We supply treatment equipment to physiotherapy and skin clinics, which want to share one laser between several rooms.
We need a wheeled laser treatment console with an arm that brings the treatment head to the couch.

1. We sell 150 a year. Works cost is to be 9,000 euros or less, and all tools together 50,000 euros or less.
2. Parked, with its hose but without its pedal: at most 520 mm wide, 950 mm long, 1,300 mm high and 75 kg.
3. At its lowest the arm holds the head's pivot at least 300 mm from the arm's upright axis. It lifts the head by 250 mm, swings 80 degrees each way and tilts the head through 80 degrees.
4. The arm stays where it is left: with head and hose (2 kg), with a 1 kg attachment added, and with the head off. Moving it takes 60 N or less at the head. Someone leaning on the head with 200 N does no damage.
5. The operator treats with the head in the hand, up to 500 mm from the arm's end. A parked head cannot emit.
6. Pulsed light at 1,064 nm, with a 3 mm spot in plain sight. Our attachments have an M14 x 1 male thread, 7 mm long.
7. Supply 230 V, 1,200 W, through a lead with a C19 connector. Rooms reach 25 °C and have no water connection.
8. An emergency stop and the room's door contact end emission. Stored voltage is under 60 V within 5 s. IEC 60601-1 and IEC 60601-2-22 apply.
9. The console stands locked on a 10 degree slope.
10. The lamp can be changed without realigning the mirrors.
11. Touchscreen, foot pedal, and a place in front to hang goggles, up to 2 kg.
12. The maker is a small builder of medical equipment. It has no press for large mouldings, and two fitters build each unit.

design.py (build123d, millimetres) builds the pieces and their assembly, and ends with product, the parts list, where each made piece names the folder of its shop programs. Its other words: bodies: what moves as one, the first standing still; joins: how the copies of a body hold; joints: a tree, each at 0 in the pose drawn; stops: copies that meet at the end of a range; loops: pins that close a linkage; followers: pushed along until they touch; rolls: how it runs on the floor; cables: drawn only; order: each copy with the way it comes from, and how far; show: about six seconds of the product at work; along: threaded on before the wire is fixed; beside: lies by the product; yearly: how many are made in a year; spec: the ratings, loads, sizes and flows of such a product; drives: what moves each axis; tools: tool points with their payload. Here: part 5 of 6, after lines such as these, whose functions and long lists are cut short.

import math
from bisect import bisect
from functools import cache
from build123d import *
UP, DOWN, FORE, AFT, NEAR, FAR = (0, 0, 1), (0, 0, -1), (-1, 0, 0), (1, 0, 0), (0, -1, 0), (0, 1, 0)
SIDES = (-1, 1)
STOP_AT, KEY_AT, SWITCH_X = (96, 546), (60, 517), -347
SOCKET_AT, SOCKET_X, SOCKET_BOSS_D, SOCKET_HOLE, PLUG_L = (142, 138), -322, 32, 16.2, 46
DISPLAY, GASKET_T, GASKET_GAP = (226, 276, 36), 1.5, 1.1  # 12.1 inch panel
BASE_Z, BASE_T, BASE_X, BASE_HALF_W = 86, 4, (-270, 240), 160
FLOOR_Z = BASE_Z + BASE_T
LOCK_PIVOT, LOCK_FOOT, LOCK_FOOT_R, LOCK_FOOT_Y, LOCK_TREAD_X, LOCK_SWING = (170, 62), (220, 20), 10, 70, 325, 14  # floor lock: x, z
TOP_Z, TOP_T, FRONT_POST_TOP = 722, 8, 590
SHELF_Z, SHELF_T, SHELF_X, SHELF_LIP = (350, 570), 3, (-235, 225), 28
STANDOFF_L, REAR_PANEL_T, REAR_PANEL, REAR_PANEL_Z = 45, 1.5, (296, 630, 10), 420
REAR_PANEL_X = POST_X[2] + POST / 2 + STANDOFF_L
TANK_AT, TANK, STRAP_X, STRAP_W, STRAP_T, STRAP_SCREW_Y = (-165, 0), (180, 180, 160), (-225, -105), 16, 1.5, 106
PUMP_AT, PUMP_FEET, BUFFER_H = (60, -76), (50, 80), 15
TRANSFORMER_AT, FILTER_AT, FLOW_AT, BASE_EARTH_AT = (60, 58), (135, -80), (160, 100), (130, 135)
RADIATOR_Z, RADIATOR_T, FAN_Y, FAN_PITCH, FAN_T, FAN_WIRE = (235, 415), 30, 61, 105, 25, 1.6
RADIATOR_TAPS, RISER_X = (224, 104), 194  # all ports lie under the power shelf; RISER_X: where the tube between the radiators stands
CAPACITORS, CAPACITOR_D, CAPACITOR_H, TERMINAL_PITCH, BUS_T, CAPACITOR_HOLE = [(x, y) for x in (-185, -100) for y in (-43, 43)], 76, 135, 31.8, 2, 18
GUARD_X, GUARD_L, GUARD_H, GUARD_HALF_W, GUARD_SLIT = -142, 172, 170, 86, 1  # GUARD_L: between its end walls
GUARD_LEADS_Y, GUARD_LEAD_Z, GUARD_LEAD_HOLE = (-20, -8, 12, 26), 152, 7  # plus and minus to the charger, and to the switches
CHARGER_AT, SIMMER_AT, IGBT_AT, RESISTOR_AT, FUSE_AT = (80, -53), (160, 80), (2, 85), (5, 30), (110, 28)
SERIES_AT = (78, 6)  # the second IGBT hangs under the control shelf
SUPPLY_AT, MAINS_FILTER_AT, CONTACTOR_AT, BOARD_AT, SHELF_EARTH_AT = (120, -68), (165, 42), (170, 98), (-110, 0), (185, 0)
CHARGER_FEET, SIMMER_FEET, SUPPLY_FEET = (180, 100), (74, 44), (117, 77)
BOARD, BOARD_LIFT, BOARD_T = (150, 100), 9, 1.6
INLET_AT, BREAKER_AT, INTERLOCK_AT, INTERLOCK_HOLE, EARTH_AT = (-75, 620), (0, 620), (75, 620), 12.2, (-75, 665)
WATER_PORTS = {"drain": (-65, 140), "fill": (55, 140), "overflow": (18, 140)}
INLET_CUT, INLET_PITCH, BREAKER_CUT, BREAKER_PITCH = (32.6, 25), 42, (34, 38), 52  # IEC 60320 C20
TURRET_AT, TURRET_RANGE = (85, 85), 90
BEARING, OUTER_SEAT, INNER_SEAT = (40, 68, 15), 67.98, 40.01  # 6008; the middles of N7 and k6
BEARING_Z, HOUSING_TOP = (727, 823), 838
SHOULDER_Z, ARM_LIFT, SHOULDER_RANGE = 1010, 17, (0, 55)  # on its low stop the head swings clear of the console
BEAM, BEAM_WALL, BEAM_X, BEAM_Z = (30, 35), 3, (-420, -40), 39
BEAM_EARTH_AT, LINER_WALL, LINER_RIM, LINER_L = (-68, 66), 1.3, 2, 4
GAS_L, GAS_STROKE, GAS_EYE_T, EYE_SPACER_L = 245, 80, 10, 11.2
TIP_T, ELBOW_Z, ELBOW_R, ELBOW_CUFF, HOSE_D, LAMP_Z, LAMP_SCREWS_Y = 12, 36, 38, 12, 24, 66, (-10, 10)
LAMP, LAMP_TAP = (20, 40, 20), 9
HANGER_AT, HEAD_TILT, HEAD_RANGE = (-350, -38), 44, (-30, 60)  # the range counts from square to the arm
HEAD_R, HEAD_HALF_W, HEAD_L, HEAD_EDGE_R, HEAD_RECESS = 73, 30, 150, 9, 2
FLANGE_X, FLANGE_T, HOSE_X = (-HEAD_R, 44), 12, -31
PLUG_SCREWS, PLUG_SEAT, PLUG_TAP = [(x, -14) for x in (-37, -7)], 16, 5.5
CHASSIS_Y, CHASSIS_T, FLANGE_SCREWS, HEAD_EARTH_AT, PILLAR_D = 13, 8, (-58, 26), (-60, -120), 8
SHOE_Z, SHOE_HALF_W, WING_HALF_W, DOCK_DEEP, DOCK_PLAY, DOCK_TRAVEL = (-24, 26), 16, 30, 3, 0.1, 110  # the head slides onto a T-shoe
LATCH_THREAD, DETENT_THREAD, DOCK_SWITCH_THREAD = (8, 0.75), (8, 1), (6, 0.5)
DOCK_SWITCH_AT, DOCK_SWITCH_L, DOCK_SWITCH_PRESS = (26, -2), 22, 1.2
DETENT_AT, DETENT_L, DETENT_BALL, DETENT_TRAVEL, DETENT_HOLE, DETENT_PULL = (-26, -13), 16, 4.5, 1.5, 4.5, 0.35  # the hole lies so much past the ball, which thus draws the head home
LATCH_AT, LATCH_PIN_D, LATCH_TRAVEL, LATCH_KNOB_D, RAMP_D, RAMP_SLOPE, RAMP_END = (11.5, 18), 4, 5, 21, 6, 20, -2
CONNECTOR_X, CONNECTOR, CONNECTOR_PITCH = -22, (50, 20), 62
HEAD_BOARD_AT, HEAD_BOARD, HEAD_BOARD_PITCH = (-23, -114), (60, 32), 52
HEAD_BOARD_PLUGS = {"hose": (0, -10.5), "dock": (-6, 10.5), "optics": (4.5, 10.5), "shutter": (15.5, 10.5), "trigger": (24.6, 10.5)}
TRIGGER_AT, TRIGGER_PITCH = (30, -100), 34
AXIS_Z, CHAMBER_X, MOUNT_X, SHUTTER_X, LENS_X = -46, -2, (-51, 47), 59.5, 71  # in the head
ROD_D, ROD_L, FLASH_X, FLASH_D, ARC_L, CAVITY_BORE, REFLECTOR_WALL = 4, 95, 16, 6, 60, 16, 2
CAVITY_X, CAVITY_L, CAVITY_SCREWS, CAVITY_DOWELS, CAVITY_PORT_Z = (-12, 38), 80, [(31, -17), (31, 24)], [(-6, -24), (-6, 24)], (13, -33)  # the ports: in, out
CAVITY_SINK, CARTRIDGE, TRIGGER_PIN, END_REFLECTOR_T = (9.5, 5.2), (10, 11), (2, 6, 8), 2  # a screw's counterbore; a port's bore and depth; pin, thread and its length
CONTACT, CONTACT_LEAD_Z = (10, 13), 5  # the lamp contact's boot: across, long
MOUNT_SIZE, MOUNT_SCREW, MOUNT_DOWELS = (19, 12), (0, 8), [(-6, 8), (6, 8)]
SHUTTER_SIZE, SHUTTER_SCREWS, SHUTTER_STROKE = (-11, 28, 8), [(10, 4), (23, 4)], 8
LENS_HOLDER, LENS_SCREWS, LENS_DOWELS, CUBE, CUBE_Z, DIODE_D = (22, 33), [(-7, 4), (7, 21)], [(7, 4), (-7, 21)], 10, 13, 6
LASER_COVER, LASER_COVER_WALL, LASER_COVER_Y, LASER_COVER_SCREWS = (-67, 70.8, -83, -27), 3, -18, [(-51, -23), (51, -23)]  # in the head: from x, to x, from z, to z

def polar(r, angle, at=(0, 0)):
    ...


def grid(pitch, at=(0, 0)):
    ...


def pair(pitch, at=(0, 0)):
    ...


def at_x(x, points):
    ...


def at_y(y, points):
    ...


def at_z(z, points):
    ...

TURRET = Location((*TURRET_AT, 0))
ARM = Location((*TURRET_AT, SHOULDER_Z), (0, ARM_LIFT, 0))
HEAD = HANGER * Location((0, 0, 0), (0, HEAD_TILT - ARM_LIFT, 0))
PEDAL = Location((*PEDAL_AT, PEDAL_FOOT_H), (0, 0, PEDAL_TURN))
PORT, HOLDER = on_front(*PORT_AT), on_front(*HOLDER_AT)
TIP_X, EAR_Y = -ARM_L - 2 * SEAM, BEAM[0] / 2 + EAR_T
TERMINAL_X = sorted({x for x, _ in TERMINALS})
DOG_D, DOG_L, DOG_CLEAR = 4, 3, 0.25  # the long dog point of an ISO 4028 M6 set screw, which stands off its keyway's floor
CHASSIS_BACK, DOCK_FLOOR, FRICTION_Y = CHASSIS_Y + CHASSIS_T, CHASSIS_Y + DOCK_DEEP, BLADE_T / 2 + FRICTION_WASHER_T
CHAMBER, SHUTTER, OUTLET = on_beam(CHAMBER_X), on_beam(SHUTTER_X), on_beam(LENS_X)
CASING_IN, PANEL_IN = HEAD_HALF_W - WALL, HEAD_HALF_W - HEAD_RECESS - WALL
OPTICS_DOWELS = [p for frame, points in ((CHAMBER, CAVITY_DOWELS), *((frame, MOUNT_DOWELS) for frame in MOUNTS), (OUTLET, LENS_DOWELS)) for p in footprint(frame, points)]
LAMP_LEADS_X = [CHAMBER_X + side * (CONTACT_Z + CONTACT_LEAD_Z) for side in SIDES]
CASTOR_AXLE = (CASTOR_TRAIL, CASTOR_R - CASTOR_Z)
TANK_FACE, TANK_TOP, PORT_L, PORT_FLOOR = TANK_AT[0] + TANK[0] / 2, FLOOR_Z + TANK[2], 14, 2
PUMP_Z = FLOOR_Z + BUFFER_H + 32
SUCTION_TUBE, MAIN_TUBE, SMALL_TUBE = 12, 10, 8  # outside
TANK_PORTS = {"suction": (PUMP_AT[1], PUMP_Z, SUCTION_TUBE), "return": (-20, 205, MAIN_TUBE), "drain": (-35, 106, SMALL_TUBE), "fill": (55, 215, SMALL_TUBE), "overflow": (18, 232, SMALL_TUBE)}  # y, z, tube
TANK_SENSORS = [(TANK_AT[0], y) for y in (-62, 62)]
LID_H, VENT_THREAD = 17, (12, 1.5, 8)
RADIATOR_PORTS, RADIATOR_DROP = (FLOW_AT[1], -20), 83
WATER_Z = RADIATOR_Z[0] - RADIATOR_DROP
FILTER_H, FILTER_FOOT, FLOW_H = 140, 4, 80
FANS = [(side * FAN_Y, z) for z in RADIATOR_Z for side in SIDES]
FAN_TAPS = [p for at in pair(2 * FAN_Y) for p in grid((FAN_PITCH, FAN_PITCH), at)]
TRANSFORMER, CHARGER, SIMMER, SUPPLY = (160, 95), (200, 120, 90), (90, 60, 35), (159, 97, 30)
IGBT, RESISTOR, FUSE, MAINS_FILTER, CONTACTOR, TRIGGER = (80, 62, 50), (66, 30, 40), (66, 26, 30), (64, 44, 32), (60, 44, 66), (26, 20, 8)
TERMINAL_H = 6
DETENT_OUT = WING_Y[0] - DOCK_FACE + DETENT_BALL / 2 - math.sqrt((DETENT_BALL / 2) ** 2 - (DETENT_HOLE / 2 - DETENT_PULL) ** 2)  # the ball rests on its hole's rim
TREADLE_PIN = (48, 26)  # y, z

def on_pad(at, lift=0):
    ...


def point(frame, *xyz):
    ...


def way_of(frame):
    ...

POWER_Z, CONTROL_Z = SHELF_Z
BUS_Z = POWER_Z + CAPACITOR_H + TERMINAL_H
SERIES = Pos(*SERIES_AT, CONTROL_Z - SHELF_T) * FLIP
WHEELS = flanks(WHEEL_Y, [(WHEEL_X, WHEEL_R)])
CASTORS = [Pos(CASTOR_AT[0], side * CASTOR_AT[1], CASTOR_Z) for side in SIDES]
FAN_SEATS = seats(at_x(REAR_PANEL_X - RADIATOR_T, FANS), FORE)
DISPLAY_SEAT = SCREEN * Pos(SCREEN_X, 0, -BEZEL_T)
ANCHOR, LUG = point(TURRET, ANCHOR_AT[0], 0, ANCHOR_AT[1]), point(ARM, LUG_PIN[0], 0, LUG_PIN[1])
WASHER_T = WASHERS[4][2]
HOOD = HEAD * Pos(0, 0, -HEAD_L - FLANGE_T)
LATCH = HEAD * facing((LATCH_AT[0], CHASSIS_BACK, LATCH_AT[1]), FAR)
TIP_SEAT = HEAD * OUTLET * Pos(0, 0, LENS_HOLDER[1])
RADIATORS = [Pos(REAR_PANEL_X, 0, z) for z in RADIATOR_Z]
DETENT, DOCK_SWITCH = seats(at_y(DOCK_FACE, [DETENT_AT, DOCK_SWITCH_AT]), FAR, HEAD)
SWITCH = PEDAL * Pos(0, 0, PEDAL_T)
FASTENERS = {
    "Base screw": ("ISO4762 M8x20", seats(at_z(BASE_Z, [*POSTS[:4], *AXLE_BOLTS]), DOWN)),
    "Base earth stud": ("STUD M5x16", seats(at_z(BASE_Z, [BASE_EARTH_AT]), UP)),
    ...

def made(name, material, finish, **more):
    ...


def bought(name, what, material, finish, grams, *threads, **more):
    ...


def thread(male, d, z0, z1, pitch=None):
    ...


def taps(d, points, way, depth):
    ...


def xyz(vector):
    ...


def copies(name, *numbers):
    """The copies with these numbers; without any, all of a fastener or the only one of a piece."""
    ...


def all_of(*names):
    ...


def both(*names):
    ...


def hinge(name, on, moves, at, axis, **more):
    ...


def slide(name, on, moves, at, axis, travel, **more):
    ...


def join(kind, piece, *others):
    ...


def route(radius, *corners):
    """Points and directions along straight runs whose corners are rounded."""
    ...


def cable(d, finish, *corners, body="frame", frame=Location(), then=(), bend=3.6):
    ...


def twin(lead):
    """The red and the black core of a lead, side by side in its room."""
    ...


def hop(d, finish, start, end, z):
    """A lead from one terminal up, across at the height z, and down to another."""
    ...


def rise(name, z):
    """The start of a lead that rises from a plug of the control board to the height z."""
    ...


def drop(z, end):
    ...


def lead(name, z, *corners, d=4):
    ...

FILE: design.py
def arm_line(d, finish, lane, *corners, to="head"):
    """A line from the console through the spindle and over the shoulder: to the beam's earth screw, through the beam to the warning lamp, or on through the hose to the head's plug.
    Its lane lies so far behind and beside the bundle's middle."""
    turret, z = [point(TURRET, x, 0, SHOULDER_Z + z) for x, z in ((0, -200), (0, -108), (62, 25))], LAMP_Z - 6 if to == "lamp" else ELBOW_Z
    middle = route(36, *turret, *(point(ARM, x, 0, z) for x, z in ((18, 59), (BEAM_X[0] - 8, 59), (TIP_X + 26, z), (TIP_X - TIP_T, z))))
    stations = [("turret" if k < 3 else "arm", p, way) for k, (p, way) in enumerate(middle)]
    stations = {"beam": stations[:7], "lamp": stations, "head": [*stations, *HOSE_RUN, ("head", point(HOOD, HOSE_X, 0, -23.9), HEAD_UP)]}[to]
    rest, side = [], Vector(FAR)
    for k, (body, p, way) in enumerate(stations):
        side = (side - way * side.dot(way)).normalized()
        rest.append([body, xyz(p + (side.cross(way) * lane[0] + side * lane[1]) * (to != "lamp" or k < 9)), xyz(way)])
    if to == "beam":
        rest += [["arm", xyz(point(ARM, x, -BEAM[0] / 2 - WASHER_T - d / 2, BEAM_EARTH_AT[1])), xyz(-ARM_AFT)] for x in (BEAM_X[1] + 4, BEAM_EARTH_AT[0] + 3)]
    foot = (TURRET_AT[0] + lane[0], TURRET_AT[1] + lane[1])
    return cable(d, finish, *corners[:-1], (*foot, corners[-1]), (*foot, TOP_Z - 12), then=rest)


def terminal(at, size, z, i, j):
    return at[0] + 0.35 * i * size[0], at[1] + 0.25 * j * size[1], z + 1.1 * size[2]


def strip(at, size, z, end, y):
    return at[0] + end * (size[0] / 2 - 10), at[1] + y, z + size[2] + TERMINAL_H


def bank_lead(x, y):
    """The start of a lead that rises from a bus bar to the height of its hole in the guard."""
    return (x, y, LEAD_Z), (x + 16, y, BANK_LEAD_Z)


def tank_port(name):
    return TANK_FACE + PORT_FLOOR, *TANK_PORTS[name][:2]


def radiator_port(k, y, x=None):
    """The floor of a radiator's port, or the point at x in line with it."""
    p = point(RADIATORS[k], -RADIATOR_T - PORT_FLOOR, y, -RADIATOR_DROP)
    return x or p.X, p.Y, p.Z


def head_plug(name, y, aside=0):
    """The end of a lead that comes down from the level y onto a plug of the head board."""
    x, z = (a + b for a, b in zip(HEAD_BOARD_AT, HEAD_BOARD_PLUGS[name]))
    return (x + aside, y, z), (x + aside, CHASSIS_Y - 3 - BOARD_T, z)


ALUMINIUM, SHEET, STEEL, STAINLESS, SHELL = "aluminium 6061-T6", "aluminium 5052-H32", "mild steel S235", "stainless steel 303", "ABS V0"
WHITE, CREAM, BLACK, BLACK_PLASTIC = "#f4f1ea paint", "#f1e4c8 paint", "black paint", "black plastic"
WHEEL = "wheel 200 x 44 with grey rubber tyre and two 6002 bearings, 80 kg"
CASTOR = "swivel castor with a 50 mm rubber wheel and M10 stem, 40 kg"
FLOOR_LOCK = "floor lock: foot brake with return spring, push-push latch and two sprung rubber feet, 300 N"
GAS_SPRING = "gas spring with flat eyes and release valve, let down to 200 N, rod 8, tube 18, stroke 80, 245 long"
STOP = "latching emergency stop button for a 22 mm hole, 40 mm head, 2 NC, 24 V"
KEY = "key switch for a 22 mm hole, off and on, 1 NO, 24 V"
FAN = "axial fan 120 x 120 x 25, 24 V 6 W, 200 m3/h"

FOOT_SWITCH = "sealed momentary foot switch 80 x 134, 2 NO, 24 V"
MOUNT = "rubber buffer mount 15 x 15 M4, two studs 8 mm"
BALL_BEARING = "sealed ball bearing 6008-2RS, 40 x 68 x 15"
TOUCH_PANEL = "12.1 inch touch display with controller, 24 V 15 W"
TANK_UNIT = "5 l coolant tank with push-in ports and a sealed lid that is tapped for a vent, holding 4 l of deionised water"
PEDAL_SOCKET, INTERLOCK_SOCKET = "push-pull panel socket 16 mm, 4 pins, 24 V", "push-pull panel socket 12 mm, 2 pins, 24 V"
COUPLING = "bulkhead quick coupling 16 mm with shut-off valve, push-in for 8 mm tube"
ELBOW = "conduit elbow M25 x 1.5, 90 degrees, for 24 mm hose"
CONNECTOR_UNIT = "hybrid connector 50 x 20: two water, two 1 kV 60 A lamp, one leading earth and eight signal contacts"
FLASHLAMP = f"xenon flashlamp 6 x 110, 4 mm bore, {ARC_L} mm arc, 400 V"
LAMP_TUBE = "quartz flow tube 10 x 8 x 60 with nickel trigger wire"
SHUTTER_UNIT = "laser safety shutter, 6 mm, shut by its spring, with solenoid actuator 24 V 2 W and position switch"
PLUNGER = "index plunger M8 x 0.75 with spring and knob, hardened pin 4 mm, stroke 5 mm, 12 N"
BALL_PLUNGER = "ball plunger M8 x 1 x 16 with thread-locking patch, ball 4.5 mm, stroke 1.5 mm, spring 18 to 31 N"
LIMIT_SWITCH = "plunger limit switch M6 x 0.5 with lock nut, 1 NC with positive opening after 0.4 mm, stroke 2 mm, 2 N, 24 V 0.5 A"

ARM_UP, ARM_AFT, HEAD_UP, HEAD_AFT = way_of(ARM), Plane(ARM).x_dir, way_of(HEAD), Plane(HEAD).x_dir
HEAD_SWING = tuple(end - HEAD_TILT + ARM_LIFT for end in HEAD_RANGE)
GAS_NOW = (LUG - ANCHOR).length
DOWELS = copies("Optics dowel", *range(1, len(OPTICS_DOWELS) + 1))
FAN_NAMES = [f"{level} {side} fan" for level in ("lower", "upper") for side in ("near", "far")]
LOW, HIGH, DROP_X = 615, 675, -262  # the wiring's two levels over the control shelf, and its way down in front of the shelves
LEAD_Z, WATER, MAINS, BANK, EARTH = BUS_Z + BUS_T + 2.6, "blue plastic", "brown plastic", "red plastic", "green plastic"
BANK_LEAD_Z = POWER_Z + GUARD_LEAD_Z
SERIES_IN, SERIES_OUT = (tuple(point(SERIES, *terminal((0, 0), IGBT, 0, end, -1))) for end in (1, -1))
FILTER_IN, FILTER_OUT = at_z(FLOOR_Z + FILTER_H + PORT_FLOOR, pair(30, FILTER_AT))
INLET_X, BREAKER_X, COUPLING_X, FAN_LEAD_X = (REAR_PANEL_X - x for x in (28.5, 42, 10.5, 32))
TRANSFORMER_LEADS = at_z(FLOOR_Z + TRANSFORMER[1], [polar(17, angle, TURRET_AT) for angle in (120, -25)])
SHELF_EARTH, EARTH_LANE = (*SHELF_EARTH_AT, CONTROL_Z + 13), polar(17, 230, TURRET_AT)
HEAD_SOCKET_Z, HEAD_LEADS_Y, FITTING_Z = 10 - HEAD_L, LASER_COVER_Y - 3.5, AXIS_Z - CAVITY_X[1] + CARTRIDGE[1] - 1.5
FITTINGS_X, BOOT_Z, CUBE_X = [CHAMBER_X + z for z in CAVITY_PORT_Z], AXIS_Z - FLASH_X - CONTACT[0] / 2, LENS_X + CUBE_Z
TRIGGER_OUT, TRIGGER_IN = ((TRIGGER_AT[0] - 0.35 * TRIGGER[0], TRIGGER_AT[1] + side * TRIGGER[1] / 4) for side in (1, -1))
TRIGGER_Y, TRIGGER_PIN_Z = CHASSIS_Y - 1.1 * TRIGGER[2], AXIS_Z - CAVITY_X[1] - 4.5
HOSE = [((-456, 68, 1092), (-0.28, -0.4, -0.88)), ((-480, 29, 1024), (-0.34, -0.5, -0.79)), ((-515, -16, 954), (-0.4, -0.5, -0.77)), ((-543, -54, 890), (-0.3, -0.4, -0.86)),
        ((-561, -69, 816), (-0.1, 0.11, -0.99)), ((-555, -13, 736), (0.18, 0.91, -0.38)), ((-538, 82, 760), (0.13, 0.65, 0.75)), ((-519, 104, 833), (0.39, -0.09, 0.92))]
HOSE_RUN = [*(("arm", point(ARM, TIP_X - TIP_T - ELBOW_R, 0, ELBOW_Z - ELBOW_R - z), -ARM_UP) for z in (0, ELBOW_CUFF)),
            *(("arm" if k < 3 else "head", Vector(p), Vector(way).normalized()) for k, (p, way) in enumerate(HOSE)), *(("head", point(HOOD, HOSE_X, 0, z), HEAD_UP) for z in (-100, -50))]

product = {
    "name": "Laser treatment console with a balanced arm",
    "yearly": 150,
    "pieces": {
        **made("Base plate", STEEL, "dark grey paint"),
        **made("Rear panel", "steel DC01", "light grey paint"),
        **made("Tank strap", "stainless steel 304", "stainless steel"),
        **made("Side frame", SHEET, BLACK),
        **made("Service cover", SHEET, "aluminium"),
        **made("Hanger pin", "alloy steel 42CrMo4", "blackened steel"),
        **made("Pressure plate", "stainless steel 304", "stainless steel"),
        **made("Dock gib", "brass C360", "brass"),
        **made("Dock shoe", "alloy steel 42CrMo4", "nickel"),
        **made("Laser cover", ALUMINIUM, "black anodised aluminium"),
        **made("End plate", "stainless steel 316", "stainless steel"),
        **made("Pedal base", SHEET, WHITE),
        **made("Pedal hoop", SHEET, WHITE),
        **made("Beam", "aluminium 6063-T6", "aluminium"),
        **made("Spindle", "steel C45", "blackened steel"),
        **made("Holder hook", "stainless steel 304", BLACK),
        **made("Holder bar", ALUMINIUM, BLACK),
        **made("Holder grip", ALUMINIUM, BLACK),
        **made("Capacitor guard", "PET", "clear"),
        **made("Screen gasket", "foam", "black foam"),
        **made("Chamber gasket", "silicone", "white silicone"),
        **made("Connector hood", SHELL, "#2b2b2e paint"),
        **made("Hose clamp", SHELL, "#2b2b2e paint"),
        **made("Head flange", ALUMINIUM, "aluminium"),
        **made("Bezel", "ABS", "#dcdad2 paint"),
        **made("Wheel cap", "ABS", WHITE),
        **made("Switch pad", "ABS", "#2b2b2e paint"),
        **{k: v for name in ("Near head casing", "Far head casing") for k, v in made(name, SHELL, CREAM).items()},
        **{k: v for name in ("Near side liner", "Far side liner") for k, v in made(name, SHELL, BLACK_PLASTIC).items()},
        **{k: v for name in ("Control board", "Head board") for k, v in made(name, "FR4", "green plastic").items()},
        **{k: v for name in ("Bus bar", "Bus link") for k, v in made(name, "copper", "tin").items()},
        **{k: v for name in ("Power shelf", "Control shelf") for k, v in made(name, SHEET, "aluminium").items()},
        **{k: v for name in ("Pump chamber", "Eye spacer") for k, v in made(name, "acetal (POM)", "white plastic").items()},
        **{k: v for name in ("Crossover cap", "Outlet cap") for k, v in made(name, "PTFE", "white plastic").items()},
        **{k: v for name in ("Stub axle", "Shoulder pin", "Anchor pin", "Lug pin", "Distance tip") for k, v in made(name, STAINLESS, "stainless steel").items()},
        **{k: v for name in ("Front shell", "Nose", "Lip plate", "Near side shell", "Far side shell", "Rear cover", "Deck", "Screen panel", "Near pedestal cover", "Far pedestal cover", "Near arm cover", "Far arm cover")
           for k, v in made(name, SHELL, WHITE).items()},
        **{k: v for name in ("Turret collar", "Socket boss", "Port frame", "Holder bracket", "Tip cap", "Shoulder shroud") for k, v in made(name, "ABS", WHITE).items()},
        **{k: v for name in ("Cover block", "Side block", "Near skirt block", "Far skirt block", "Holder pad", "Near pedestal block", "Far pedestal block", "Near arm boss", "Far arm boss", "Beam liner") for k, v in made(name, "ABS", "white plastic").items()},
        **{k: v for name in ("Castor bar", "Axle block", "Front upright", "Middle upright", "Rear upright", "Top plate", "Turret housing", "Cheek", "Cheek spacer", "Knuckle", "Spring lug", "Hanger blade",
                             "Head chassis", "Casing pillar", "Lens holder") for k, v in made(name, ALUMINIUM, "aluminium").items()},
        **{name: {"bought": designation} for name, (designation, _) in FASTENERS.items()},
        **{name: {"bought": FASTENERS[name][0], "material": "silicone", "finish": "white silicone"} for name in ("Rod seal", "Lamp seal")},
        **bought("Knuckle set screw", "set screw ISO 4028 M6 x 12 with long dog point and thread-locking patch, 45H", "alloy steel", "blackened steel", 1.7, thread(True, 6, 0, DOG_L - 12)),
        **bought("Wheel bearings", WHEEL, "bearing steel", "steel", 45),
        **bought("Wheel centre", WHEEL, "PA6", "#3a3a3c plastic", 330),
        **bought("Tyre", WHEEL, "rubber", "#827d73 rubber", 520),
        **bought("Axle circlip", "shaft circlip DIN 471 15 x 1, groove 14.3 x 1.1", "spring steel", "blackened steel", 0.7, flexible=True),
        **bought("Castor head", CASTOR, "zinc steel", "zinc steel", 37, thread(True, 10, 0, 15)),
        **bought("Castor fork", CASTOR, "zinc steel", "zinc steel", 72),
        **bought("Castor wheel", CASTOR, "rubber", "#6f6b66 rubber", 32),
        **bought("Floor lock", FLOOR_LOCK, "zinc steel", "zinc steel", 190),
        **bought("Floor lock pedal", FLOOR_LOCK, "zinc steel", "zinc steel", 290),
        **bought("Floor lock foot", FLOOR_LOCK, "rubber", "black rubber", 8),
        **bought("Panel standoff", "male-female hexagon standoff M5 x 45 + 8, 8 across flats, brass", "brass", "nickel", 20, thread(True, 5, 0, -8), thread(False, 5, STANDOFF_L, STANDOFF_L - 12)),
        **bought("Tank", TANK_UNIT, "HDPE", "#e8e8e0 plastic", 4570, *taps(10, [(0, y, TANK[2]) for _, y in TANK_SENSORS], UP, 6)),
        **bought("Tank lid", TANK_UNIT, "HDPE", "blue plastic", 20, thread(False, VENT_THREAD[0], LID_H, LID_H - 8, VENT_THREAD[1])),
        **bought("Tank vent", "screw-in vent M12 x 1.5 with O-ring and water-repellent PTFE membrane, tight to 0.6 bar of water", "PA6", "grey plastic", 3, thread(True, VENT_THREAD[0], 0, -VENT_THREAD[2], VENT_THREAD[1])),
        **bought("Strap pad", "self-adhesive foam pad 16 x 24 x 6", "foam", "black foam", 0.3),
        **bought("Tank stop", "round spacer M4 x 12, bore 4.3, outside 10, aluminium", "aluminium", "aluminium", 2.1),
        **bought("Seam seal", "self-adhesive silicone seal, D section 3 x 2.4, 40 Shore A", "silicone", "light grey rubber", 2.6),
        **bought("Shelf grommet", "rubber grommet for a 50 mm hole, 50 x 42, 3 mm panel", "rubber", "black rubber", 7),
        **bought("Level switch", "level switch M10 with an 8 mm stem, 24 V", "PP", "white plastic", 14, thread(True, 10, 0, -8)),
        **bought("Temperature probe", "NTC temperature probe M10, 10 kohm", "stainless steel 316", "stainless steel", 25, thread(True, 10, 0, -8)),
        **bought("Pump mount foot", MOUNT, "zinc steel", "zinc steel", 2.9, thread(True, 4, 0, -8)),
        **bought("Pump mount rubber", MOUNT, "rubber", "black rubber", 2.4),
        **bought("Pump mount top", MOUNT, "zinc steel", "zinc steel", 2.9, thread(True, 4, 0, -8)),
        **bought("Pump", "magnetic drive water pump 24 V 40 W, 6 l/min, 2.5 bar, push-in ports", "PPS-GF40", BLACK_PLASTIC, 850),
        **bought("Water filter", "water filter with deionising cartridge, push-in ports", "PP", "#cfe0ee plastic", 430),
        **bought("Flow sensor", "flow sensor 1 to 10 l/min, 24 V, pulse output, push-in ports", "PA6-GF30", BLACK_PLASTIC, 70, *taps(4, at_z(0, pair(24)), DOWN, 9)),
        **bought("Radiator", "water radiator for two 120 mm fans, 30 deep, push-in ports", "stainless steel 316", BLACK, 900, *taps(4, at_x(0, grid(RADIATOR_TAPS)), AFT, 9), *taps(4, at_x(-RADIATOR_T, FAN_TAPS), FORE, 9)),
        **bought("Fan frame", FAN, "PBT-GF30", BLACK_PLASTIC, 101),
        **bought("Fan rotor", FAN, "PBT-GF30", "dark grey plastic", 70),
        **bought("Fan guard", "wire finger guard for a 120 mm fan", "steel", "chrome", 42),
        **bought("Side block sleeve", "round spacer M4 x 18, bore 4.3, outside 6, brass", "brass", "nickel", 2.1),
        **bought("Water coupling", COUPLING, "acetal (POM)", "white plastic", 9, thread(True, 16, 0, -12, 1)),
        **bought("Coupling nut", COUPLING, "brass", "nickel", 2, thread(False, 16, 0, 2.5, 1)),
        **bought("Transformer", "potted toroidal medical isolating transformer 230 V / 230 V, 1200 VA, with thermal fuse and inrush limiter", "electrical steel and copper in resin", BLACK_PLASTIC, 8700, thread(False, 8, 0, 20)),
        **bought("Capacitor", "screw-terminal pulse capacitor 4700 uF 450 V, 76 x 135, M12 stud, insulated base", "aluminium", "blue plastic", 850, thread(True, 12, 0, -16), *taps(5, at_z(CAPACITOR_H + TERMINAL_H, pair(TERMINAL_PITCH)), UP, 10)),
        **bought("Capacitor nut", "insulating shoulder nut M12 for a capacitor's stud, 24 across flats", "PA6", "white plastic", 6, thread(False, 12, 0.5 - SHELF_T, 13)),
        **bought("Charger", "capacitor charging module 230 V in, 400 V 900 J/s out", "aluminium", "aluminium", 3600, *taps(4, at_z(0, grid(CHARGER_FEET)), DOWN, 9)),
        **bought("Simmer module", "flashlamp simmer module 230 V in, 200 V 0.2 A out through a blocking diode", "aluminium", "aluminium", 250, *taps(4, at_z(0, grid(SIMMER_FEET)), DOWN, 9)),
        **bought("Pulse switch", "IGBT chopper module 1200 V 900 A with freewheel diode, snubber and gate driver", "PBT-GF30", "white plastic", 480),
        **bought("Series switch", "IGBT switch module 1200 V 900 A with snubber and isolated gate driver", "PBT-GF30", "white plastic", 430),
        **bought("Bank fuse", "semiconductor fuse 80 A, 700 V DC, 3000 A2s to melt, in a covered holder", "PA6", BLACK_PLASTIC, 90),
        **bought("Discharge resistor", "housed discharge resistor 68 ohm 100 W, 3 kJ a pulse, with normally closed relay 450 V DC 10 A, coil 24 V", "aluminium", "gold", 140),
        **bought("Power supply", "cased medical power supply 230 V in, 24 V 6.5 A out, 150 W", "aluminium", "aluminium", 480, *taps(3, at_z(0, grid(SUPPLY_FEET)), DOWN, 4)),
        **bought("Mains filter", "medical mains filter 250 V 10 A", "steel", "tin", 260),
        **bought("Contactor", "contactor 2 poles, 250 V 20 A, coil 24 V 3 W", "PA6", "grey plastic", 290),
        **bought("Mains inlet", "IEC 60320 C20 appliance inlet, 16 A 250 V, screwed", "PA6", BLACK_PLASTIC, 22),
        **bought("Breaker", "two-pole rocker switch and circuit breaker 250 V 10 A", "PA6", BLACK_PLASTIC, 120, *taps(3, [(0, side * BREAKER_PITCH / 2, 0) for side in SIDES], UP, 7)),
        **{k: v for name, unit, d, grams, nut in (("Interlock socket", INTERLOCK_SOCKET, 12, 9, 1.2), ("Pedal socket", PEDAL_SOCKET, 16, 14, 2))
           for k, v in (bought(name, unit, "brass", "nickel", grams, thread(True, d, 0, -13, 1)) | bought(name + " nut", unit, "brass", "nickel", nut, thread(False, d, 0, 2.5, 1))).items()},
        **bought("Pedal plug", "push-pull cable plug 16 mm, 4 pins", "PA6", "#2f5fb0 plastic", 18),
        **bought("Interlock plug", "push-pull bridging plug 12 mm, 2 pins", "PA6", BLACK_PLASTIC, 5),
        **bought("Service port", "D-sub socket, 25 pins", "steel", "#3a3a3c plastic", 12),
        **bought("Display", TOUCH_PANEL, "steel", "grey paint", 1500),
        **bought("Display glass", TOUCH_PANEL, "glass", "#8d9086 plastic", 310),
        **bought("Vent foam", "self-adhesive air filter foam, 6 mm, 30 ppi", "foam", "black foam", 5),
        **bought("Stop plate", "legend plate for an emergency stop, 60 mm, yellow", "PA6", "#f2c200 plastic", 3),
        **bought("Push sign", "self-adhesive sign against pushing, ISO 7010 P017, 40 mm", "PC", "#c4211c plastic", 0.8),
        **bought("Stop body", STOP, "PA6", BLACK_PLASTIC, 14, thread(True, 22, -13, -0.5, 1.5)),
        **bought("Stop button", STOP, "PA6", "#c4211c plastic", 14),
        **bought("Stop nut", STOP, "PA6", "grey plastic", 4, thread(False, 22, 0, 6, 1.5)),
        **bought("Stop contacts", STOP, "PA6", "grey plastic", 28),
        **bought("Key switch", KEY, "PA6", BLACK_PLASTIC, 12, thread(True, 22, -2, -16, 1.5)),
        **bought("Key", KEY, "zinc", "chrome", 24),
        **bought("Key switch nut", KEY, "PA6", "grey plastic", 2.5, thread(False, 22, 0, 5, 1.5)),
        **bought("Key contacts", KEY, "PA6", "grey plastic", 20),
        **bought("Bearing outer ring", BALL_BEARING, "bearing steel 100Cr6", "steel", 125),
        **bought("Bearing inner ring", BALL_BEARING, "bearing steel 100Cr6", "steel", 70),
        **bought("Spindle nut", "self-locking slotted nut M40 x 1.5, 58 x 9", "steel", "zinc steel", 85, thread(False, BEARING[0], 0, 9, 1.5)),
        **bought("Friction ring", "split friction facing 68 x 78 x 2", "phenolic laminate", "brown plastic", 4),
        **bought("Wave spring", "wave spring with a gap, 78 x 68 x 0.8, 6 waves, 3.6 free, 500 N at 3", "spring steel", "bright steel", 7, flexible=True),
        **{k: v for name, size, grams in (("Friction ring pin", "3 m6 x 12", 0.7), ("Turret stop", "6 m6 x 24", 5.3), ("Turret stop pin", "6 m6 x 24", 5.3), ("Head stop pin", "6 m6 x 26", 5.7),
                                             ("Cheek dowel", "5 m6 x 45", 6.9), ("Optics dowel", "3 m6 x 10", 0.55))
           for k, v in bought(name, f"hardened dowel pin {size}, steel, ISO 8734", "hardened steel, 60 HRC", "ground steel", grams).items()},
        **bought("Shoulder nut", "self-locking slotted nut M12 x 1, 21 x 7.6", "steel", "zinc steel", 11, thread(False, 12, 0, 7.6, 1)),
        **bought("Shoulder bush", "flanged plain bush 16 x 18 x 9, flange 24, plastic", "filled PA6", "dark grey plastic", 1),
        **bought("Gas spring rod", GAS_SPRING, "steel C35", "chrome", 68),
        **bought("Gas spring tube", GAS_SPRING, STEEL, BLACK, 98),
        **bought("Friction disc", "friction facing 16.2 x 36 x 1.5", "phenolic laminate", "brown plastic", 2),
        **bought("Shoulder disc spring", "disc spring DIN 2093 B, 25 x 12.2 x 0.9, 862 N", "spring steel 51CrV4", "blackened steel", 2.6, flexible=True),
        **bought("Buffer sleeve", "polyurethane sleeve 8 x 12 x 10, 92 Shore A", "TPU", "black rubber", 0.75),
        **bought("Buffer screw", "shoulder screw ISO 7379, 8 x 10, M6, 12.9", "alloy steel", "blackened steel", 11.1, thread(True, 6, -2.6, -11)),
        **bought("Hanger bush", "wrapped composite bush 8 x 10 x 10", "steel with bronze and PTFE lining", "tin", 2.1),
        **bought("Hose elbow", ELBOW, "PA6", BLACK_PLASTIC, 30, {"male": True, "d": 25, "pitch": 1.5, "from": [0, 0, 0], "to": [TIP_T + 7, 0, 0]}),
        **bought("Elbow nut", ELBOW, "brass", "nickel", 9, thread(False, 25, 0, 5, 1.5)),
        **bought("Warning lamp", "LED warning lamp 24 V 0.5 W, 40 x 20, with brass inserts", "PC", "#26221f plastic", 18, *taps(3, [(0, y, 0) for y in LAMP_SCREWS_Y], DOWN, LAMP_TAP)),
        **bought("Friction washer", "friction facing 8.2 x 26 x 1.5", "phenolic laminate", "brown plastic", 1),
        **bought("Hanger disc spring", "disc spring DIN 2093 A, 16 x 8.2 x 0.9, 1010 N", "spring steel 51CrV4", "blackened steel", 1.1, flexible=True),
        **bought("Latch body", PLUNGER, "stainless steel 303", "stainless steel", 7, thread(True, LATCH_THREAD[0], 0, -4.5, LATCH_THREAD[1])),
        **bought("Latch pin", PLUNGER, "stainless steel with a PA6 knob", BLACK_PLASTIC, 8),
        **bought("Detent body", BALL_PLUNGER, "stainless steel 303", "stainless steel", 4, thread(True, DETENT_THREAD[0], 0, -DETENT_L, DETENT_THREAD[1])),
        **bought("Detent ball", BALL_PLUNGER, "hardened stainless steel", "stainless steel", 0.37),
        **bought("Dock switch", LIMIT_SWITCH, "stainless steel 303", "stainless steel", 4, thread(True, DOCK_SWITCH_THREAD[0], 0, -12, DOCK_SWITCH_THREAD[1])),
        **bought("Dock switch plunger", LIMIT_SWITCH, "hardened stainless steel", "stainless steel", 0.36),
        **bought("Dock switch nut", LIMIT_SWITCH, "brass", "nickel", 0.6, thread(False, DOCK_SWITCH_THREAD[0], 0, 2.5, DOCK_SWITCH_THREAD[1])),
        **bought("Reflector", "glazed ceramic pump reflector 32 x 16 x 56", "alumina ceramic", "white", 30),
        **bought("Rod flow tube", "quartz flow tube 8 x 6 x 60", "quartz glass", "clear", 2.9),
        **bought("Lamp flow tube", LAMP_TUBE, "quartz glass", "clear", 3.7),
        **bought("End reflector", "glazed ceramic end reflector 32 x 16 x 2", "alumina ceramic", "white", 3),
        **bought("Laser rod", "Nd:YAG laser rod 4 x 95, coated ends", "glass", "#d9b8d9 plastic", 5.4),
        **bought("Flashlamp", FLASHLAMP, "quartz glass", "clear", 6),
        **bought("Trigger wire", LAMP_TUBE, "nickel", "nickel", 1),
        **bought("Trigger pin", "sealed trigger feed-through M6 with sprung pin, 15 kV", "PEEK", "#c9b48a plastic", 2, thread(True, TRIGGER_PIN[1], 0, -TRIGGER_PIN[2])),
        **bought("Lamp contact", "flashlamp contact for a 3 mm pin, 60 A, in a 15 kV insulating boot", "brass in PTFE", "white plastic", 3),
        **bought("Water fitting", "push-in cartridge for 6 mm tube, barbed, with O-ring, for a 10 mm bore in plastic, 10 bar", "stainless steel 316", "stainless steel", 5),
        **bought("Mirror mount", "two-axis flexure mirror mount for 12.7 mm optics, adjusted and locked from the top", "stainless steel 303", "blackened steel", 33, *taps(4, at_y(CHASSIS_Y, [MOUNT_SCREW]), FAR, 6.5)),
        **bought("Shutter", SHUTTER_UNIT, "aluminium", "black anodised aluminium", 24, *taps(3, at_y(CHASSIS_Y, SHUTTER_SCREWS), FAR, 5.5)),
        **bought("Shutter blade", SHUTTER_UNIT, "stainless steel 304", "stainless steel", 0.8),
        **bought("Rear mirror", "laser mirror 12.7 mm, 99.8 % at 1064 nm", "glass", "chrome", 1),
        **bought("Output mirror", "output coupler 12.7 mm, 70 % at 1064 nm", "glass", "clear", 1),
        **bought("Lens", "singlet lens 12.7 mm, f 300 mm, fused silica", "glass", "clear", 1),
        **bought("Combiner cube", "dichroic cube 10 mm: reflects 650 nm, and 0.5 % of 1064 nm", "glass", "clear", 2.4),
        **bought("Aiming laser", "aiming laser module 6 x 12, 650 nm 1 mW, 24 V", "brass", "brass", 2.5),
        **bought("Energy monitor", "InGaAs photodiode with attenuator, 6 x 8", "steel", "nickel", 1),
        **bought("Window", "sapphire window 12.7 x 2", "glass", "clear", 1),
        **bought("Trigger module", "flashlamp trigger module 24 V in, 12 kV out", "PBT-GF30", BLACK_PLASTIC, 18),
        **bought("Board spacer", "round spacer M3 x 3, bore 3.2, outside 6, nylon", "PA6", "white plastic", 0.1),
        **{k: v for name, length in (("Casing spacer", CASING_IN - CHASSIS_BACK), ("Near nose spacer", PANEL_IN - CHASSIS_Y), ("Far nose spacer", PANEL_IN - CHASSIS_BACK))
           for k, v in bought(name, f"round spacer M3 x {length}, bore 3.2, outside 6, nylon", "PA6", "white plastic", round(0.023 * length, 2)).items()},
        **bought("Head socket", CONNECTOR_UNIT + ", socket", "PBT-GF30", BLACK_PLASTIC, 40),
        **bought("Head plug", CONNECTOR_UNIT + ", plug", "PBT-GF30", BLACK_PLASTIC, 55, *taps(3, at_y(CONNECTOR[1] / 2, PLUG_SCREWS), FAR, PLUG_TAP)),
        **bought("Foot switch", FOOT_SWITCH, "ABS", BLACK_PLASTIC, 168),
        **bought("Treadle", FOOT_SWITCH, "ABS", "#b9b5ad plastic", 46),
    },
    "bodies": {
        "frame": [],
        "turret": all_of("Spindle", "Spindle nut", "Friction ring", "Wave spring", "Friction ring pin", "Turret stop pin", "Cheek screw", "Anchor pin", "Anchor clip", "Near pedestal cover", "Far pedestal cover", "Near pedestal block",
                         "Far pedestal block", "Shoulder shroud", "Pedestal insert", "Pedestal screw") + both("Bearing inner ring", "Cheek", "Cheek dowel", "Shoulder bush", "Cheek spacer", "Eye spacer"),
        "arm": all_of("Knuckle", "Knuckle set screw", "Shoulder pin", "Shoulder washer", "Shoulder nut", "Beam", "Beam screw", "Beam earth washer", "Beam earth screw", "Spring lug", "Lug pin", "Lug clip",
                      "Hanger blade", "Hanger bush", "Tip cap", "Tip cap screw", "Tip cap washer", "Tip cap nut", "Hose elbow", "Elbow nut", "Warning lamp", "Lamp screw", "Near arm cover", "Far arm cover", "Near arm boss", "Far arm boss", "Arm insert",
                      "Arm cover screw", "Shoulder cover screw") + both("Friction disc", "Shoulder disc spring", "Buffer screw", "Buffer sleeve", "Beam liner"),
        "shoe": all_of("Dock shoe", "Hanger pin", "Pressure plate", "Hanger nut", "Head stop pin") + both("Friction washer", "Hanger disc spring"),
        "head": all_of("Head chassis", "Gib screw", "Latch body", "Detent body", "Dock switch", "Dock switch nut", "Head earth screw", "Pump chamber", "Chamber washer", "Chamber screw", "Rod seal", "Lamp seal", "Reflector", "Crossover cap", "Outlet cap", "Rod flow tube", "Lamp flow tube", "End plate screw", "Laser rod",
                       "Flashlamp", "Trigger wire", "Trigger pin", "Rear mirror", "Output mirror", "Mount screw", "Shutter", "Laser cover", "Laser cover screw", "Lens holder", "Lens", "Combiner cube", "Aiming laser",
                       "Energy monitor", "Window", "Distance tip", "Optics screw", "Trigger module", "Trigger screw", "Head board", "Head board screw", "Head flange", "Flange screw", "Head socket", "Socket screw",
                       "Head plug", "Plug screw", "Connector hood", "Hose clamp", "Clamp insert", "Clamp screw", "Hood screw", "Near head casing", "Far head casing", "Near casing screw", "Far casing screw", "Near nose screw", "Far nose screw", "Near nose spacer", "Far nose spacer", *DOWELS)
        + both("Dock gib", "End reflector", "Chamber gasket", "End plate", "Lamp contact", "Water fitting", "Mirror mount", "Board spacer", "Casing pillar", "Casing spacer"),
        "latch": ["Latch pin-1"],
        "detent": ["Detent ball-1"],
        "dock switch": ["Dock switch plunger-1"],
        "shutter": ["Shutter blade-1"],
        "floor lock": ["Floor lock pedal-1", *both("Floor lock foot")],
        "gas rod": ["Gas spring rod-1"],
        "gas tube": ["Gas spring tube-1"],
        "stop button": ["Stop button-1"],
        "key": ["Key-1"],
        "treadle": ["Treadle-1"],
        **{f"{side} {body}": [f"{name}-{k + 1}" for name in names] for k, side in enumerate(("near", "far"))
           for body, names in (("wheel", ["Wheel centre", "Tyre", "Wheel cap"]), ("castor", ["Castor fork"]), ("castor wheel", ["Castor wheel"]))},
        **{name: [f"Fan rotor-{k + 1}"] for k, name in enumerate(FAN_NAMES)},
    },
    "joins": [
        *[[f"{a}-{k}", f"{b}-{k}", kind] for a, b, kind in (("Wheel cap", "Wheel centre", "snap"), ("Shoulder bush", "Cheek", "press")) for k in (1, 2)],
        *[[f"Shell peg-{k}", f"Middle upright-{(k + 1) // 2}", "press"] for k in range(1, 5)],
        *[[f"Side frame nut-{k}", f"Side frame-{(k + 4) // 5}", "press"] for k in range(1, 11)],
        *[[f"Service cover nut-{k}", f"Side frame-{(k + 3) // 4}", "press"] for k in range(1, 9)],
        *[[f"Strap pad-{k}", f"Tank strap-{(k + 1) // 2}", "glue"] for k in range(1, 5)],
        *[[f"Shelf grommet-{k + 1}", f"{name} shelf-1", "snap"] for k, name in enumerate(("Power", "Control"))],
        *join("press", "Base plate-1", "Base earth stud"),
        *join("press", "Power shelf-1", "Power shelf nut", "Power module nut"),
        *join("press", "Control shelf-1", "Control shelf nut", "Control module nut", "Series switch nut", "Board standoff", "Shelf earth stud"),
        *join("press", "Rear panel-1", "Inlet nut", "Rear cover nut", "Earth stud"),
        *join("press", "Turret housing-1", *both("Turret stop", "Bearing outer ring")),
        *join("press", "Spindle-1", "Turret stop pin", "Friction ring pin", *both("Bearing inner ring", "Cheek dowel")),
        *join("press", "Pump chamber-1", *both("Water fitting")),
        *join("press", "Hanger blade-1", "Hanger bush"),
        *join("press", "Dock shoe-1", "Hanger pin", "Head stop pin"),
        *join("press", "Head chassis-1", *DOWELS),
        *join("press", "Laser rod-1", "Rod seal"),
        *join("press", "Flashlamp-1", "Lamp seal", *both("Lamp contact")),
        *join("press", "Bezel-1", "Bezel insert"),
        *join("press", "Near pedestal block-1", "Pedestal insert"),
        *join("press", "Near arm boss-1", "Arm insert"),
        *join("press", "Connector hood-1", "Clamp insert"),
        *join("press", "Pedal socket-1", "Pedal plug"),
        *join("press", "Interlock socket-1", "Interlock plug"),
        *join("glue", "Beam-1", *both("Beam liner")),
        *join("glue", "Knuckle-1", *both("Friction disc")),
        # blocks and bosses are bonded in a jig, with an adhesive that fills what forming takes from the wall
        *join("glue", "Bezel-1", "Screen panel", "Screen gasket", *copies("Cover block", 1, 2, 3, 4)),
        *join("glue", "Deck-1", "Turret collar", *both("Seam seal"), *copies("Cover block", 5, 6, 7, 8)),
        *join("glue", "Lip plate-1", "Front shell", "Nose", *copies("Cover block", 9, 10)),
        *join("glue", "Front shell-1", "Switch pad", "Socket boss", "Port frame", "Holder bracket", "Holder pad", "Vent foam", "Near skirt block", "Far skirt block"),
        *join("glue", "Holder hook-1", "Holder bar", "Holder grip"),
        *join("glue", "Holder bracket-1", "Holder bar"),
        *join("glue", "Near side shell-1", "Near side liner", "Push sign-1", *copies("Side block", 1, 2, 3, 4)),
        *join("glue", "Far side shell-1", "Far side liner", "Push sign-2", *copies("Side block", 5, 6, 7, 8)),
        *[[f"{side} {a}-1", f"{side} {b}-1", "glue"] for side in ("Near", "Far") for a, b in (("pedestal block", "pedestal cover"), ("arm boss", "arm cover"))],
        *join("glue", "Near pedestal cover-1", "Shoulder shroud"),
        *join("glue", "Mirror mount-1", "Rear mirror"),
        *join("glue", "Mirror mount-2", "Output mirror"),
        *join("glue", "Lens holder-1", "Lens", "Window", "Combiner cube", "Aiming laser", "Energy monitor"),
        *join("glue", "Pedal base-1", "Pedal foot"),
        *join("weld", "Pedal base-1", "Pedal hoop"),
    ],
    # At the shoulder the disc springs, each pressed by 0.5 mm, give 830 N: 8.0 N m at the facings (mu 0.35) and 2.5 at the bushes' flanges (mu 0.15).
    # It is less than 4 N m out of balance with the head parked, and 6.6 at most with the payload on it or with the head taken off.
    "joints": [
        hinge("turret", "frame", "turret", point(TURRET, 0, 0, BEARING_Z[1]), UP, range=[-TURRET_RANGE, TURRET_RANGE], holds_by=["Friction ring-1", "Turret housing-1"]),
        hinge("shoulder", "turret", "arm", ARM.position, FAR, range=list(SHOULDER_RANGE), holds_by=["Friction disc-1", "Cheek-1"]),
        hinge("head", "arm", "shoe", HEAD.position, FAR, range=list(HEAD_SWING), holds_by=["Friction washer-1", "Hanger blade-1"]),
        # The arm carries the head to the couch; there the user pulls the latch's knob, draws the head off its shoe and treats with it in the hand, on its hose.
        # The detent must hold the head home while the knob is pulled. Its 31 N are too near the 29 N of head, hose and attachment, so a stronger ball plunger has yet to take its place. The latch drops into its safety notch 12 mm short of home, and into its home notch 1 mm short.
        slide("dock", "shoe", "head", HEAD.position, -HEAD_UP, DOCK_TRAVEL, comes_out=True, after={"latch": LATCH_TRAVEL}, holds_by=["Latch pin-1", "Dock shoe-1"]),
        slide("latch", "head", "latch", LATCH.position, FAR, LATCH_TRAVEL),
        {**slide("detent", "head", "detent", DETENT.position, FAR, 0), "range": [round(-DETENT_OUT, 2), round(DETENT_TRAVEL - DETENT_OUT, 2)]},
        slide("dock switch", "head", "dock switch", DOCK_SWITCH.position, FAR, DOCK_SWITCH_PRESS),
        slide("shutter", "head", "shutter", (HEAD * SHUTTER).position, -HEAD_UP, SHUTTER_STROKE),
        hinge("floor lock", "frame", "floor lock", at_y(0, [LOCK_PIVOT])[0], FAR, range=[0, LOCK_SWING], holds_by=["Floor lock pedal-1", "Floor lock-1"]),
        hinge("gas spring eye", "turret", "gas rod", ANCHOR, FAR),
        {"name": "gas spring", "type": "slide", "on": "gas rod", "moves": "gas tube", "at": xyz(LUG), "axis": xyz((LUG - ANCHOR) / GAS_NOW), "range": [round(GAS_L - GAS_STROKE - GAS_NOW, 1), round(GAS_L - GAS_NOW, 1)]},
        slide("stop", "frame", "stop button", on_pad(STOP_AT, 40).position, AFT, 5),
        hinge("key", "frame", "key", on_pad(KEY_AT).position, FORE, range=[-90, 0]),
        hinge("pedal", "frame", "treadle", point(SWITCH, 0, *TREADLE_PIN), Plane(PEDAL).x_dir, range=[0, 3.7]),
        *[joint for side, wheel, castor in zip(("near", "far"), WHEELS, CASTORS) for joint in (
            hinge(f"{side} wheel", "frame", f"{side} wheel", wheel.position, FAR),
            hinge(f"{side} castor", "frame", f"{side} castor", castor.position, UP),
            hinge(f"{side} castor wheel", f"{side} castor", f"{side} castor wheel", point(castor, CASTOR_AXLE[0], 0, CASTOR_AXLE[1]), FAR))],
        *[hinge(name, "frame", name, fan.position, AFT) for name, fan in zip(FAN_NAMES, FAN_SEATS)],
    ],
    "loops": [{"between": ["gas tube", "arm"], "at": xyz(LUG), "axis": list(FAR)}],
    "followers": [{"joint": name, "between": [piece, "Dock shoe-1"], "toward": 1} for name, piece in (("detent", "Detent ball-1"), ("dock switch", "Dock switch plunger-1"))],
    "stops": [
        *[{"joint": "turret", "at": -side * TURRET_RANGE, "between": ["Turret stop pin-1", f"Turret stop-{k + 1}"]} for k, side in enumerate(SIDES)],
        *[{"joint": "shoulder", "at": end, "between": ["Buffer sleeve-1", "Cheek-1"]} for end in SHOULDER_RANGE],
        *[{"joint": "head", "at": end, "between": ["Head stop pin-1", "Hanger blade-1"]} for end in HEAD_SWING],
        {"joint": "dock", "at": 0, "between": ["Head chassis-1", "Dock shoe-1"]},
    ],
    "rolls": {"along": list(AFT), "wheels": [["near wheel", "Tyre-1"], ["far wheel", "Tyre-2"], ["near castor wheel", "Castor wheel-1"], ["far castor wheel", "Castor wheel-2"]]},
    "tools": [{"on": "Lens holder-1", "at": xyz(TIP_SEAT.position), "payload_kg": 1}],  # an attachment on the M14 x 1 thread of the distance tip; head and hose, 2 kg more, are drawn
    "beside": all_of("Pedal base", "Pedal foot"),
    "drives": [*[{"joint": name, "by": [f"Fan frame-{k + 1}", f"Fan rotor-{k + 1}"], "rated": 0.01, "peak": 0.02, "speed": 21000} for k, name in enumerate(FAN_NAMES)],
               {"joint": "shutter", "by": ["Shutter-1", "Shutter blade-1"], "rated": 0.5, "peak": 1.5, "speed": 400}],  # the arm has none

    # 230 V 6 A: inlet, breaker, mains filter; from there to the 24 V supply, and through contactor and transformer to charger and simmer module.
    # Earth: inlet, stud, control shelf; from the shelf's stud one lead goes to the base plate's stud, one to the beam and one through the hose to the head.
    # 250 to 400 V, 434 A in a pulse at most, 31 A rms: charger, four capacitors in parallel, fuse, series switch, pulse switch, two cores of 6 mm2, flashlamp.
    # Each switch has a timer of its own outside the controller, and either one ends the pulse. The series switch opens after 20 ms x ln(440 V / the bank's volts): 1.9 ms at 400 V, 5 ms at 340 V.
    # So the lamp stays under a fifth of its explosion energy, and a pulse under 15 % of what melts the fuse, which is there for a short circuit.
    # The discharge resistor lies on the bank ahead of the fuse, and the simmer module on the lamp's side of the switch.
    # 24 V 6.5 A: supply, control board. Its switches feed pump (1.7 A), fans (1 A), warning lamp and contactor coil; it also feeds the display.
    # The stop chain runs through key, both contacts of the emergency stop and the door interlock; a plug bridges the interlock where no door is wired. It feeds the contactor's coil, the discharge relay and the head.
    # Where it opens, the shutter falls shut, the firing gate blocks, charger and simmer go dead, and the bank is under 250 V in 0.6 s and under 60 V in 2.5 s.
    # The pedal's second contact passes the chain on to the dock switch, and that to the shutter and the firing gate: no software can open the shutter, and the shoe forces the switch open while the head is parked.
    # The head board feeds the aiming laser, switches the trigger module, and reads energy monitor and shutter position.
    # 5 V 0.5 A, made on the control board: controller, both timers, and the inputs of pedal, flow sensor, level switch and temperature probe.
    # Water: tank, pump, filter, the rod's and then the lamp's flow tube (3 m/s at 4 l/min), flow sensor, lower and upper radiator, tank; all tubes are pushed into ports of their own size, under the power shelf.
    # The tank is filled until a tube that is plugged into the overflow runs. Unplugged, all three couplings are shut, and the tank breathes through the membrane in its lid.
    # No two plugs of a board are of one series and size, so that no lead fits another's socket.
    "cables": [
        # the hose, the six lines that run in it, the warning lamp's lead and the beam's earth
        {"d": HOSE_D, "finish": "#1c1c1e rubber", "through": [[body, xyz(p), xyz(way)] for body, p, way in HOSE_RUN]},
        arm_line(SMALL_TUBE, WATER, (0, -4.05), *drop(295, FILTER_OUT)[::-1], 295),
        arm_line(SMALL_TUBE, WATER, (0, 4.05), *drop(262, (*FLOW_AT, FLOOR_Z + FLOW_H + PORT_FLOOR))[::-1], 262),
        *[arm_line(5, BANK, (-6.35, side * 2.55), *drop(490, terminal(IGBT_AT, IGBT, POWER_Z, 1, side))[::-1], 490) for side in SIDES],
        arm_line(5, "grey plastic", (6.35, -2.55), *rise("head", 650), (100, 30, 650), 650),
        arm_line(3.5, EARTH, (5.5, 2), *drop(658, SHELF_EARTH)[::-1], (120, 15, 658), (120, 87, 658), 658),
        arm_line(4, "grey plastic", (6.3, 6.6), *rise("lamp", 682), (40, 125, 682), (TURRET_AT[0] + 6.3, 125, 682), 682, to="lamp"),
        arm_line(3.5, EARTH, (0, -10.2), *drop(620, SHELF_EARTH)[::-1], (85, 0, 690), 690, to="beam"),
        # mains and earth
        cable(6, MAINS, (INLET_X, INLET_AT[0], 616), (204, INLET_AT[0], 616), (204, -9.5, 596), (BREAKER_X, -9.5, 596)),
        cable(6, MAINS, (BREAKER_X, -9.5, 644), (205, -9.5, 644), *drop(644, terminal(MAINS_FILTER_AT, MAINS_FILTER, CONTROL_Z, 1, -1))),
        hop(6, MAINS, terminal(MAINS_FILTER_AT, MAINS_FILTER, CONTROL_Z, -1, -1), strip(SUPPLY_AT, SUPPLY, CONTROL_Z, 1, 0), 632),
        hop(6, MAINS, terminal(MAINS_FILTER_AT, MAINS_FILTER, CONTROL_Z, -1, 1), terminal(CONTACTOR_AT, CONTACTOR, CONTROL_Z, -1, 1), HIGH),
        hop(6, MAINS, terminal(CONTACTOR_AT, CONTACTOR, CONTROL_Z, 1, -1), TRANSFORMER_LEADS[0], 695),
        hop(6, MAINS, TRANSFORMER_LEADS[1], strip(CHARGER_AT, CHARGER, POWER_Z, 1, 20), 475),
        hop(4, MAINS, strip(CHARGER_AT, CHARGER, POWER_Z, 1, 32), strip(SIMMER_AT, SIMMER, POWER_Z, 1, 10), 463),
        cable(3, EARTH, (INLET_X, INLET_AT[0], 624), (222, INLET_AT[0], 624), (222, *EARTH_AT), (REAR_PANEL_X - 14.5, *EARTH_AT)),
        cable(3, EARTH, (REAR_PANEL_X - 14.5, *EARTH_AT), (SHELF_EARTH_AT[0], *EARTH_AT), *drop(EARTH_AT[1], SHELF_EARTH)),
        cable(3.5, EARTH, *drop(603, SHELF_EARTH)[::-1], (EARTH_LANE[0], 0, 603), (*EARTH_LANE, 603), (*EARTH_LANE, 205), *drop(205, (*BASE_EARTH_AT, BASE_Z + 16))),
        # the capacitor bank
        *[cable(5, BANK, *bank_lead(x, y), *drop(BANK_LEAD_Z, strip(CHARGER_AT, CHARGER, POWER_Z, -1, y - CHARGER_AT[1]))) for x, y in zip(TERMINAL_X[2:], GUARD_LEADS_Y)],
        *[cable(5, BANK, *bank_lead(x, y), (-36, y, BANK_LEAD_Z), *drop(z, end))
          for x, y, z, end in zip(TERMINAL_X[2:], GUARD_LEADS_Y[2:], (450, 470), (terminal(FUSE_AT, FUSE, POWER_Z, -1, -1), terminal(IGBT_AT, IGBT, POWER_Z, -1, 1)))],
        cable(5, BANK, *drop(440, terminal(FUSE_AT, FUSE, POWER_Z, 1, 1))[::-1], *drop(485, SERIES_IN)),
        cable(5, BANK, *drop(492, SERIES_OUT)[::-1], *drop(440, terminal(IGBT_AT, IGBT, POWER_Z, -1, -1))),
        cable(5, BANK, (TERMINAL_X[0], 0, LEAD_Z), (GUARD_X, 0, LEAD_Z + 6), (TERMINAL_X[3], 0, LEAD_Z)),
        hop(3, BANK, terminal(RESISTOR_AT, RESISTOR, POWER_Z, 1, -1), terminal(FUSE_AT, FUSE, POWER_Z, -1, -1), 408),
        hop(3, BANK, terminal(RESISTOR_AT, RESISTOR, POWER_Z, -1, 1), terminal(IGBT_AT, IGBT, POWER_Z, -1, 1), 418),
        hop(4, BANK, strip(SIMMER_AT, SIMMER, POWER_Z, -1, -18), terminal(IGBT_AT, IGBT, POWER_Z, 1, -1), 422),
        # 24 V and signals
        lead("supply", 630, *drop(630, strip(SUPPLY_AT, SUPPLY, CONTROL_Z, -1, 10))),
        lead("pulse", LOW, (-12, 66, LOW), (-12, 66, 480), *drop(440, (*IGBT_AT, POWER_Z + IGBT[2]))),
        lead("pulse", 640, (-12, -60, 640), (-12, -60, 520), *drop(480, strip(CHARGER_AT, CHARGER, POWER_Z, -1, -7))),
        lead("pulse", 628, (-12, 54, 628), (-12, 54, 470), *drop(420, terminal(RESISTOR_AT, RESISTOR, POWER_Z, 1, 1)), d=3),
        lead("pulse", 622, (-64, 9, 622), (16, 9, 622), (16, 9, 540), (SERIES_AT[0] - IGBT[0] / 2, 9, 540)),
        lead("contactor", HIGH, *drop(HIGH, terminal(CONTACTOR_AT, CONTACTOR, CONTROL_Z, -1, -1))),
        lead("pump", LOW, (-12, -12, LOW), (-12, -12, 550), (-42, -45, 500), (-42, -45, 210), *drop(210, (PUMP_AT[0] + 30, PUMP_AT[1], PUMP_Z + 32))),
        *[lead("fans", 607, (16, y, 607), (16, y, 535), *drop(535, (FAN_LEAD_X, fan, z + 60))) for y, (fan, z) in zip((-40, 50), FANS[2:])],
        *[core for y, z in FANS[:2] for core in twin(cable(3, "grey plastic", (FAN_LEAD_X, y, RADIATOR_Z[1] - 60), (FAN_LEAD_X, y, z + 60)))],
        lead("flow", 606, (-90, -72, 606), (-12, -72, 606), (-12, -72, 550), (-42, -72, 500), (-42, -72, 312), (100, -40, 312), (165, 20, 290), (165, 72, 250), (165, 72, 125), (165, FLOW_AT[1] - 9, 125)),
        *[lead(name, z, (DROP_X, y, z), (DROP_X, y, 305), *drop(305, (x, y, TANK_TOP + 14))) for name, z, (x, y) in zip(("level", "probe"), (622, 630), TANK_SENSORS)],
        lead("pedal", 608, (DROP_X, 125, 608), (DROP_X, SOCKET_AT[0], 540), (DROP_X, *SOCKET_AT), (SOCKET_X + 18, *SOCKET_AT)),
        lead("service", LOW, (DROP_X, -120, LOW), (DROP_X, PORT.position.Y, 540), (DROP_X, PORT.position.Y, PORT.position.Z), tuple(PORT.position)),
        *[lead(name, LOW, (DROP_X - 10, y, LOW), (DROP_X - 10, y, z), (SWITCH_X + depth, y, z)) for name, (y, z), depth in (("stop", STOP_AT, 46), ("key", KEY_AT, 45))],
        lead("door", 665, (222, INTERLOCK_AT[0], 665), (222, *INTERLOCK_AT), (REAR_PANEL_X - 16.5, *INTERLOCK_AT)),
        lead("display", 640, *(tuple(point(DISPLAY_SEAT, -20, -43, -DISPLAY[2] - z)) for z in (30, 0))),
        cable(5, "#2a2a2c rubber", tuple(point(SWITCH, 0, 63, 10)), tuple(point(SWITCH, 0, 100, 10)), (-418, 175, 50), (-405, *SOCKET_AT), (SOCKET_X - PLUG_L, *SOCKET_AT)),
        # water in the console
        cable(SUCTION_TUBE, WATER, tank_port("suction"), (PUMP_AT[0] - 62 - PORT_FLOOR, PUMP_AT[1], PUMP_Z)),
        hop(MAIN_TUBE, WATER, (PUMP_AT[0] - 50, PUMP_AT[1], PUMP_Z + 34 + PORT_FLOOR), FILTER_IN, 290),
        cable(MAIN_TUBE, WATER, (FLOW_AT[0] + 17 + PORT_FLOOR, FLOW_AT[1], WATER_Z), radiator_port(0, RADIATOR_PORTS[0])),
        cable(MAIN_TUBE, WATER, *(radiator_port(k, RADIATOR_PORTS[1], x) for k, x in ((0, None), (0, RISER_X), (1, RISER_X), (1, None))), bend=3.1),
        cable(MAIN_TUBE, WATER, *(radiator_port(1, RADIATOR_PORTS[0], x) for x in (None, RISER_X)), (60, TANK_PORTS["return"][0], 325), (-10, *tank_port("return")[1:]), tank_port("return")),
        cable(SMALL_TUBE, WATER, *at_x(COUPLING_X, [WATER_PORTS["drain"]]), (215, *WATER_PORTS["drain"]), (180, -36, 140), (30, -36, 140), (-30, *tank_port("drain")[1:]), tank_port("drain")),
        *[cable(SMALL_TUBE, WATER, (COUPLING_X, *WATER_PORTS[name]), (195, *WATER_PORTS[name]), (140, *tank_port(name)[1:]), tank_port(name)) for name in ("fill", "overflow")],
        # in the head: water, the lamp's two leads, earth, signals and the trigger's high voltage
        *[cable(d, finish, *corners, body="head", frame=HEAD) for d, finish, *corners in (
            (6, WATER, *at_y(0, [(FITTINGS_X[0], FITTING_Z), (FITTINGS_X[0], -106), (-10, -126), (-10, HEAD_SOCKET_Z)])),
            (6, WATER, *at_y(0, [(FITTINGS_X[1], FITTING_Z), (FITTINGS_X[1], HEAD_SOCKET_Z)])),
            (5, BANK, (LAMP_LEADS_X[0], 0, BOOT_Z), (LAMP_LEADS_X[0], 0, -85), (-43, -5, -120), (-43, -5, HEAD_SOCKET_Z)),
            (5, BANK, *at_y(0, [(LAMP_LEADS_X[1], BOOT_Z), (LAMP_LEADS_X[1], -105), (-1, -128.5), (-1, HEAD_SOCKET_Z)])),
            (3, EARTH, (-44, 6, HEAD_SOCKET_Z), (-44, 6, -134), (-57, 0.5, -124), *at_y(CHASSIS_Y - 1.65, [HEAD_EARTH_AT])),
            (4, "grey plastic", (HEAD_BOARD_AT[0], -7, HEAD_SOCKET_Z), *head_plug("hose", -7)),
            (2.5, BANK, *at_y(TRIGGER_Y, [TRIGGER_OUT]), *at_y(-15, [TRIGGER_OUT]), (CHAMBER_X, -15, TRIGGER_PIN_Z), (CHAMBER_X, -5, TRIGGER_PIN_Z)))],
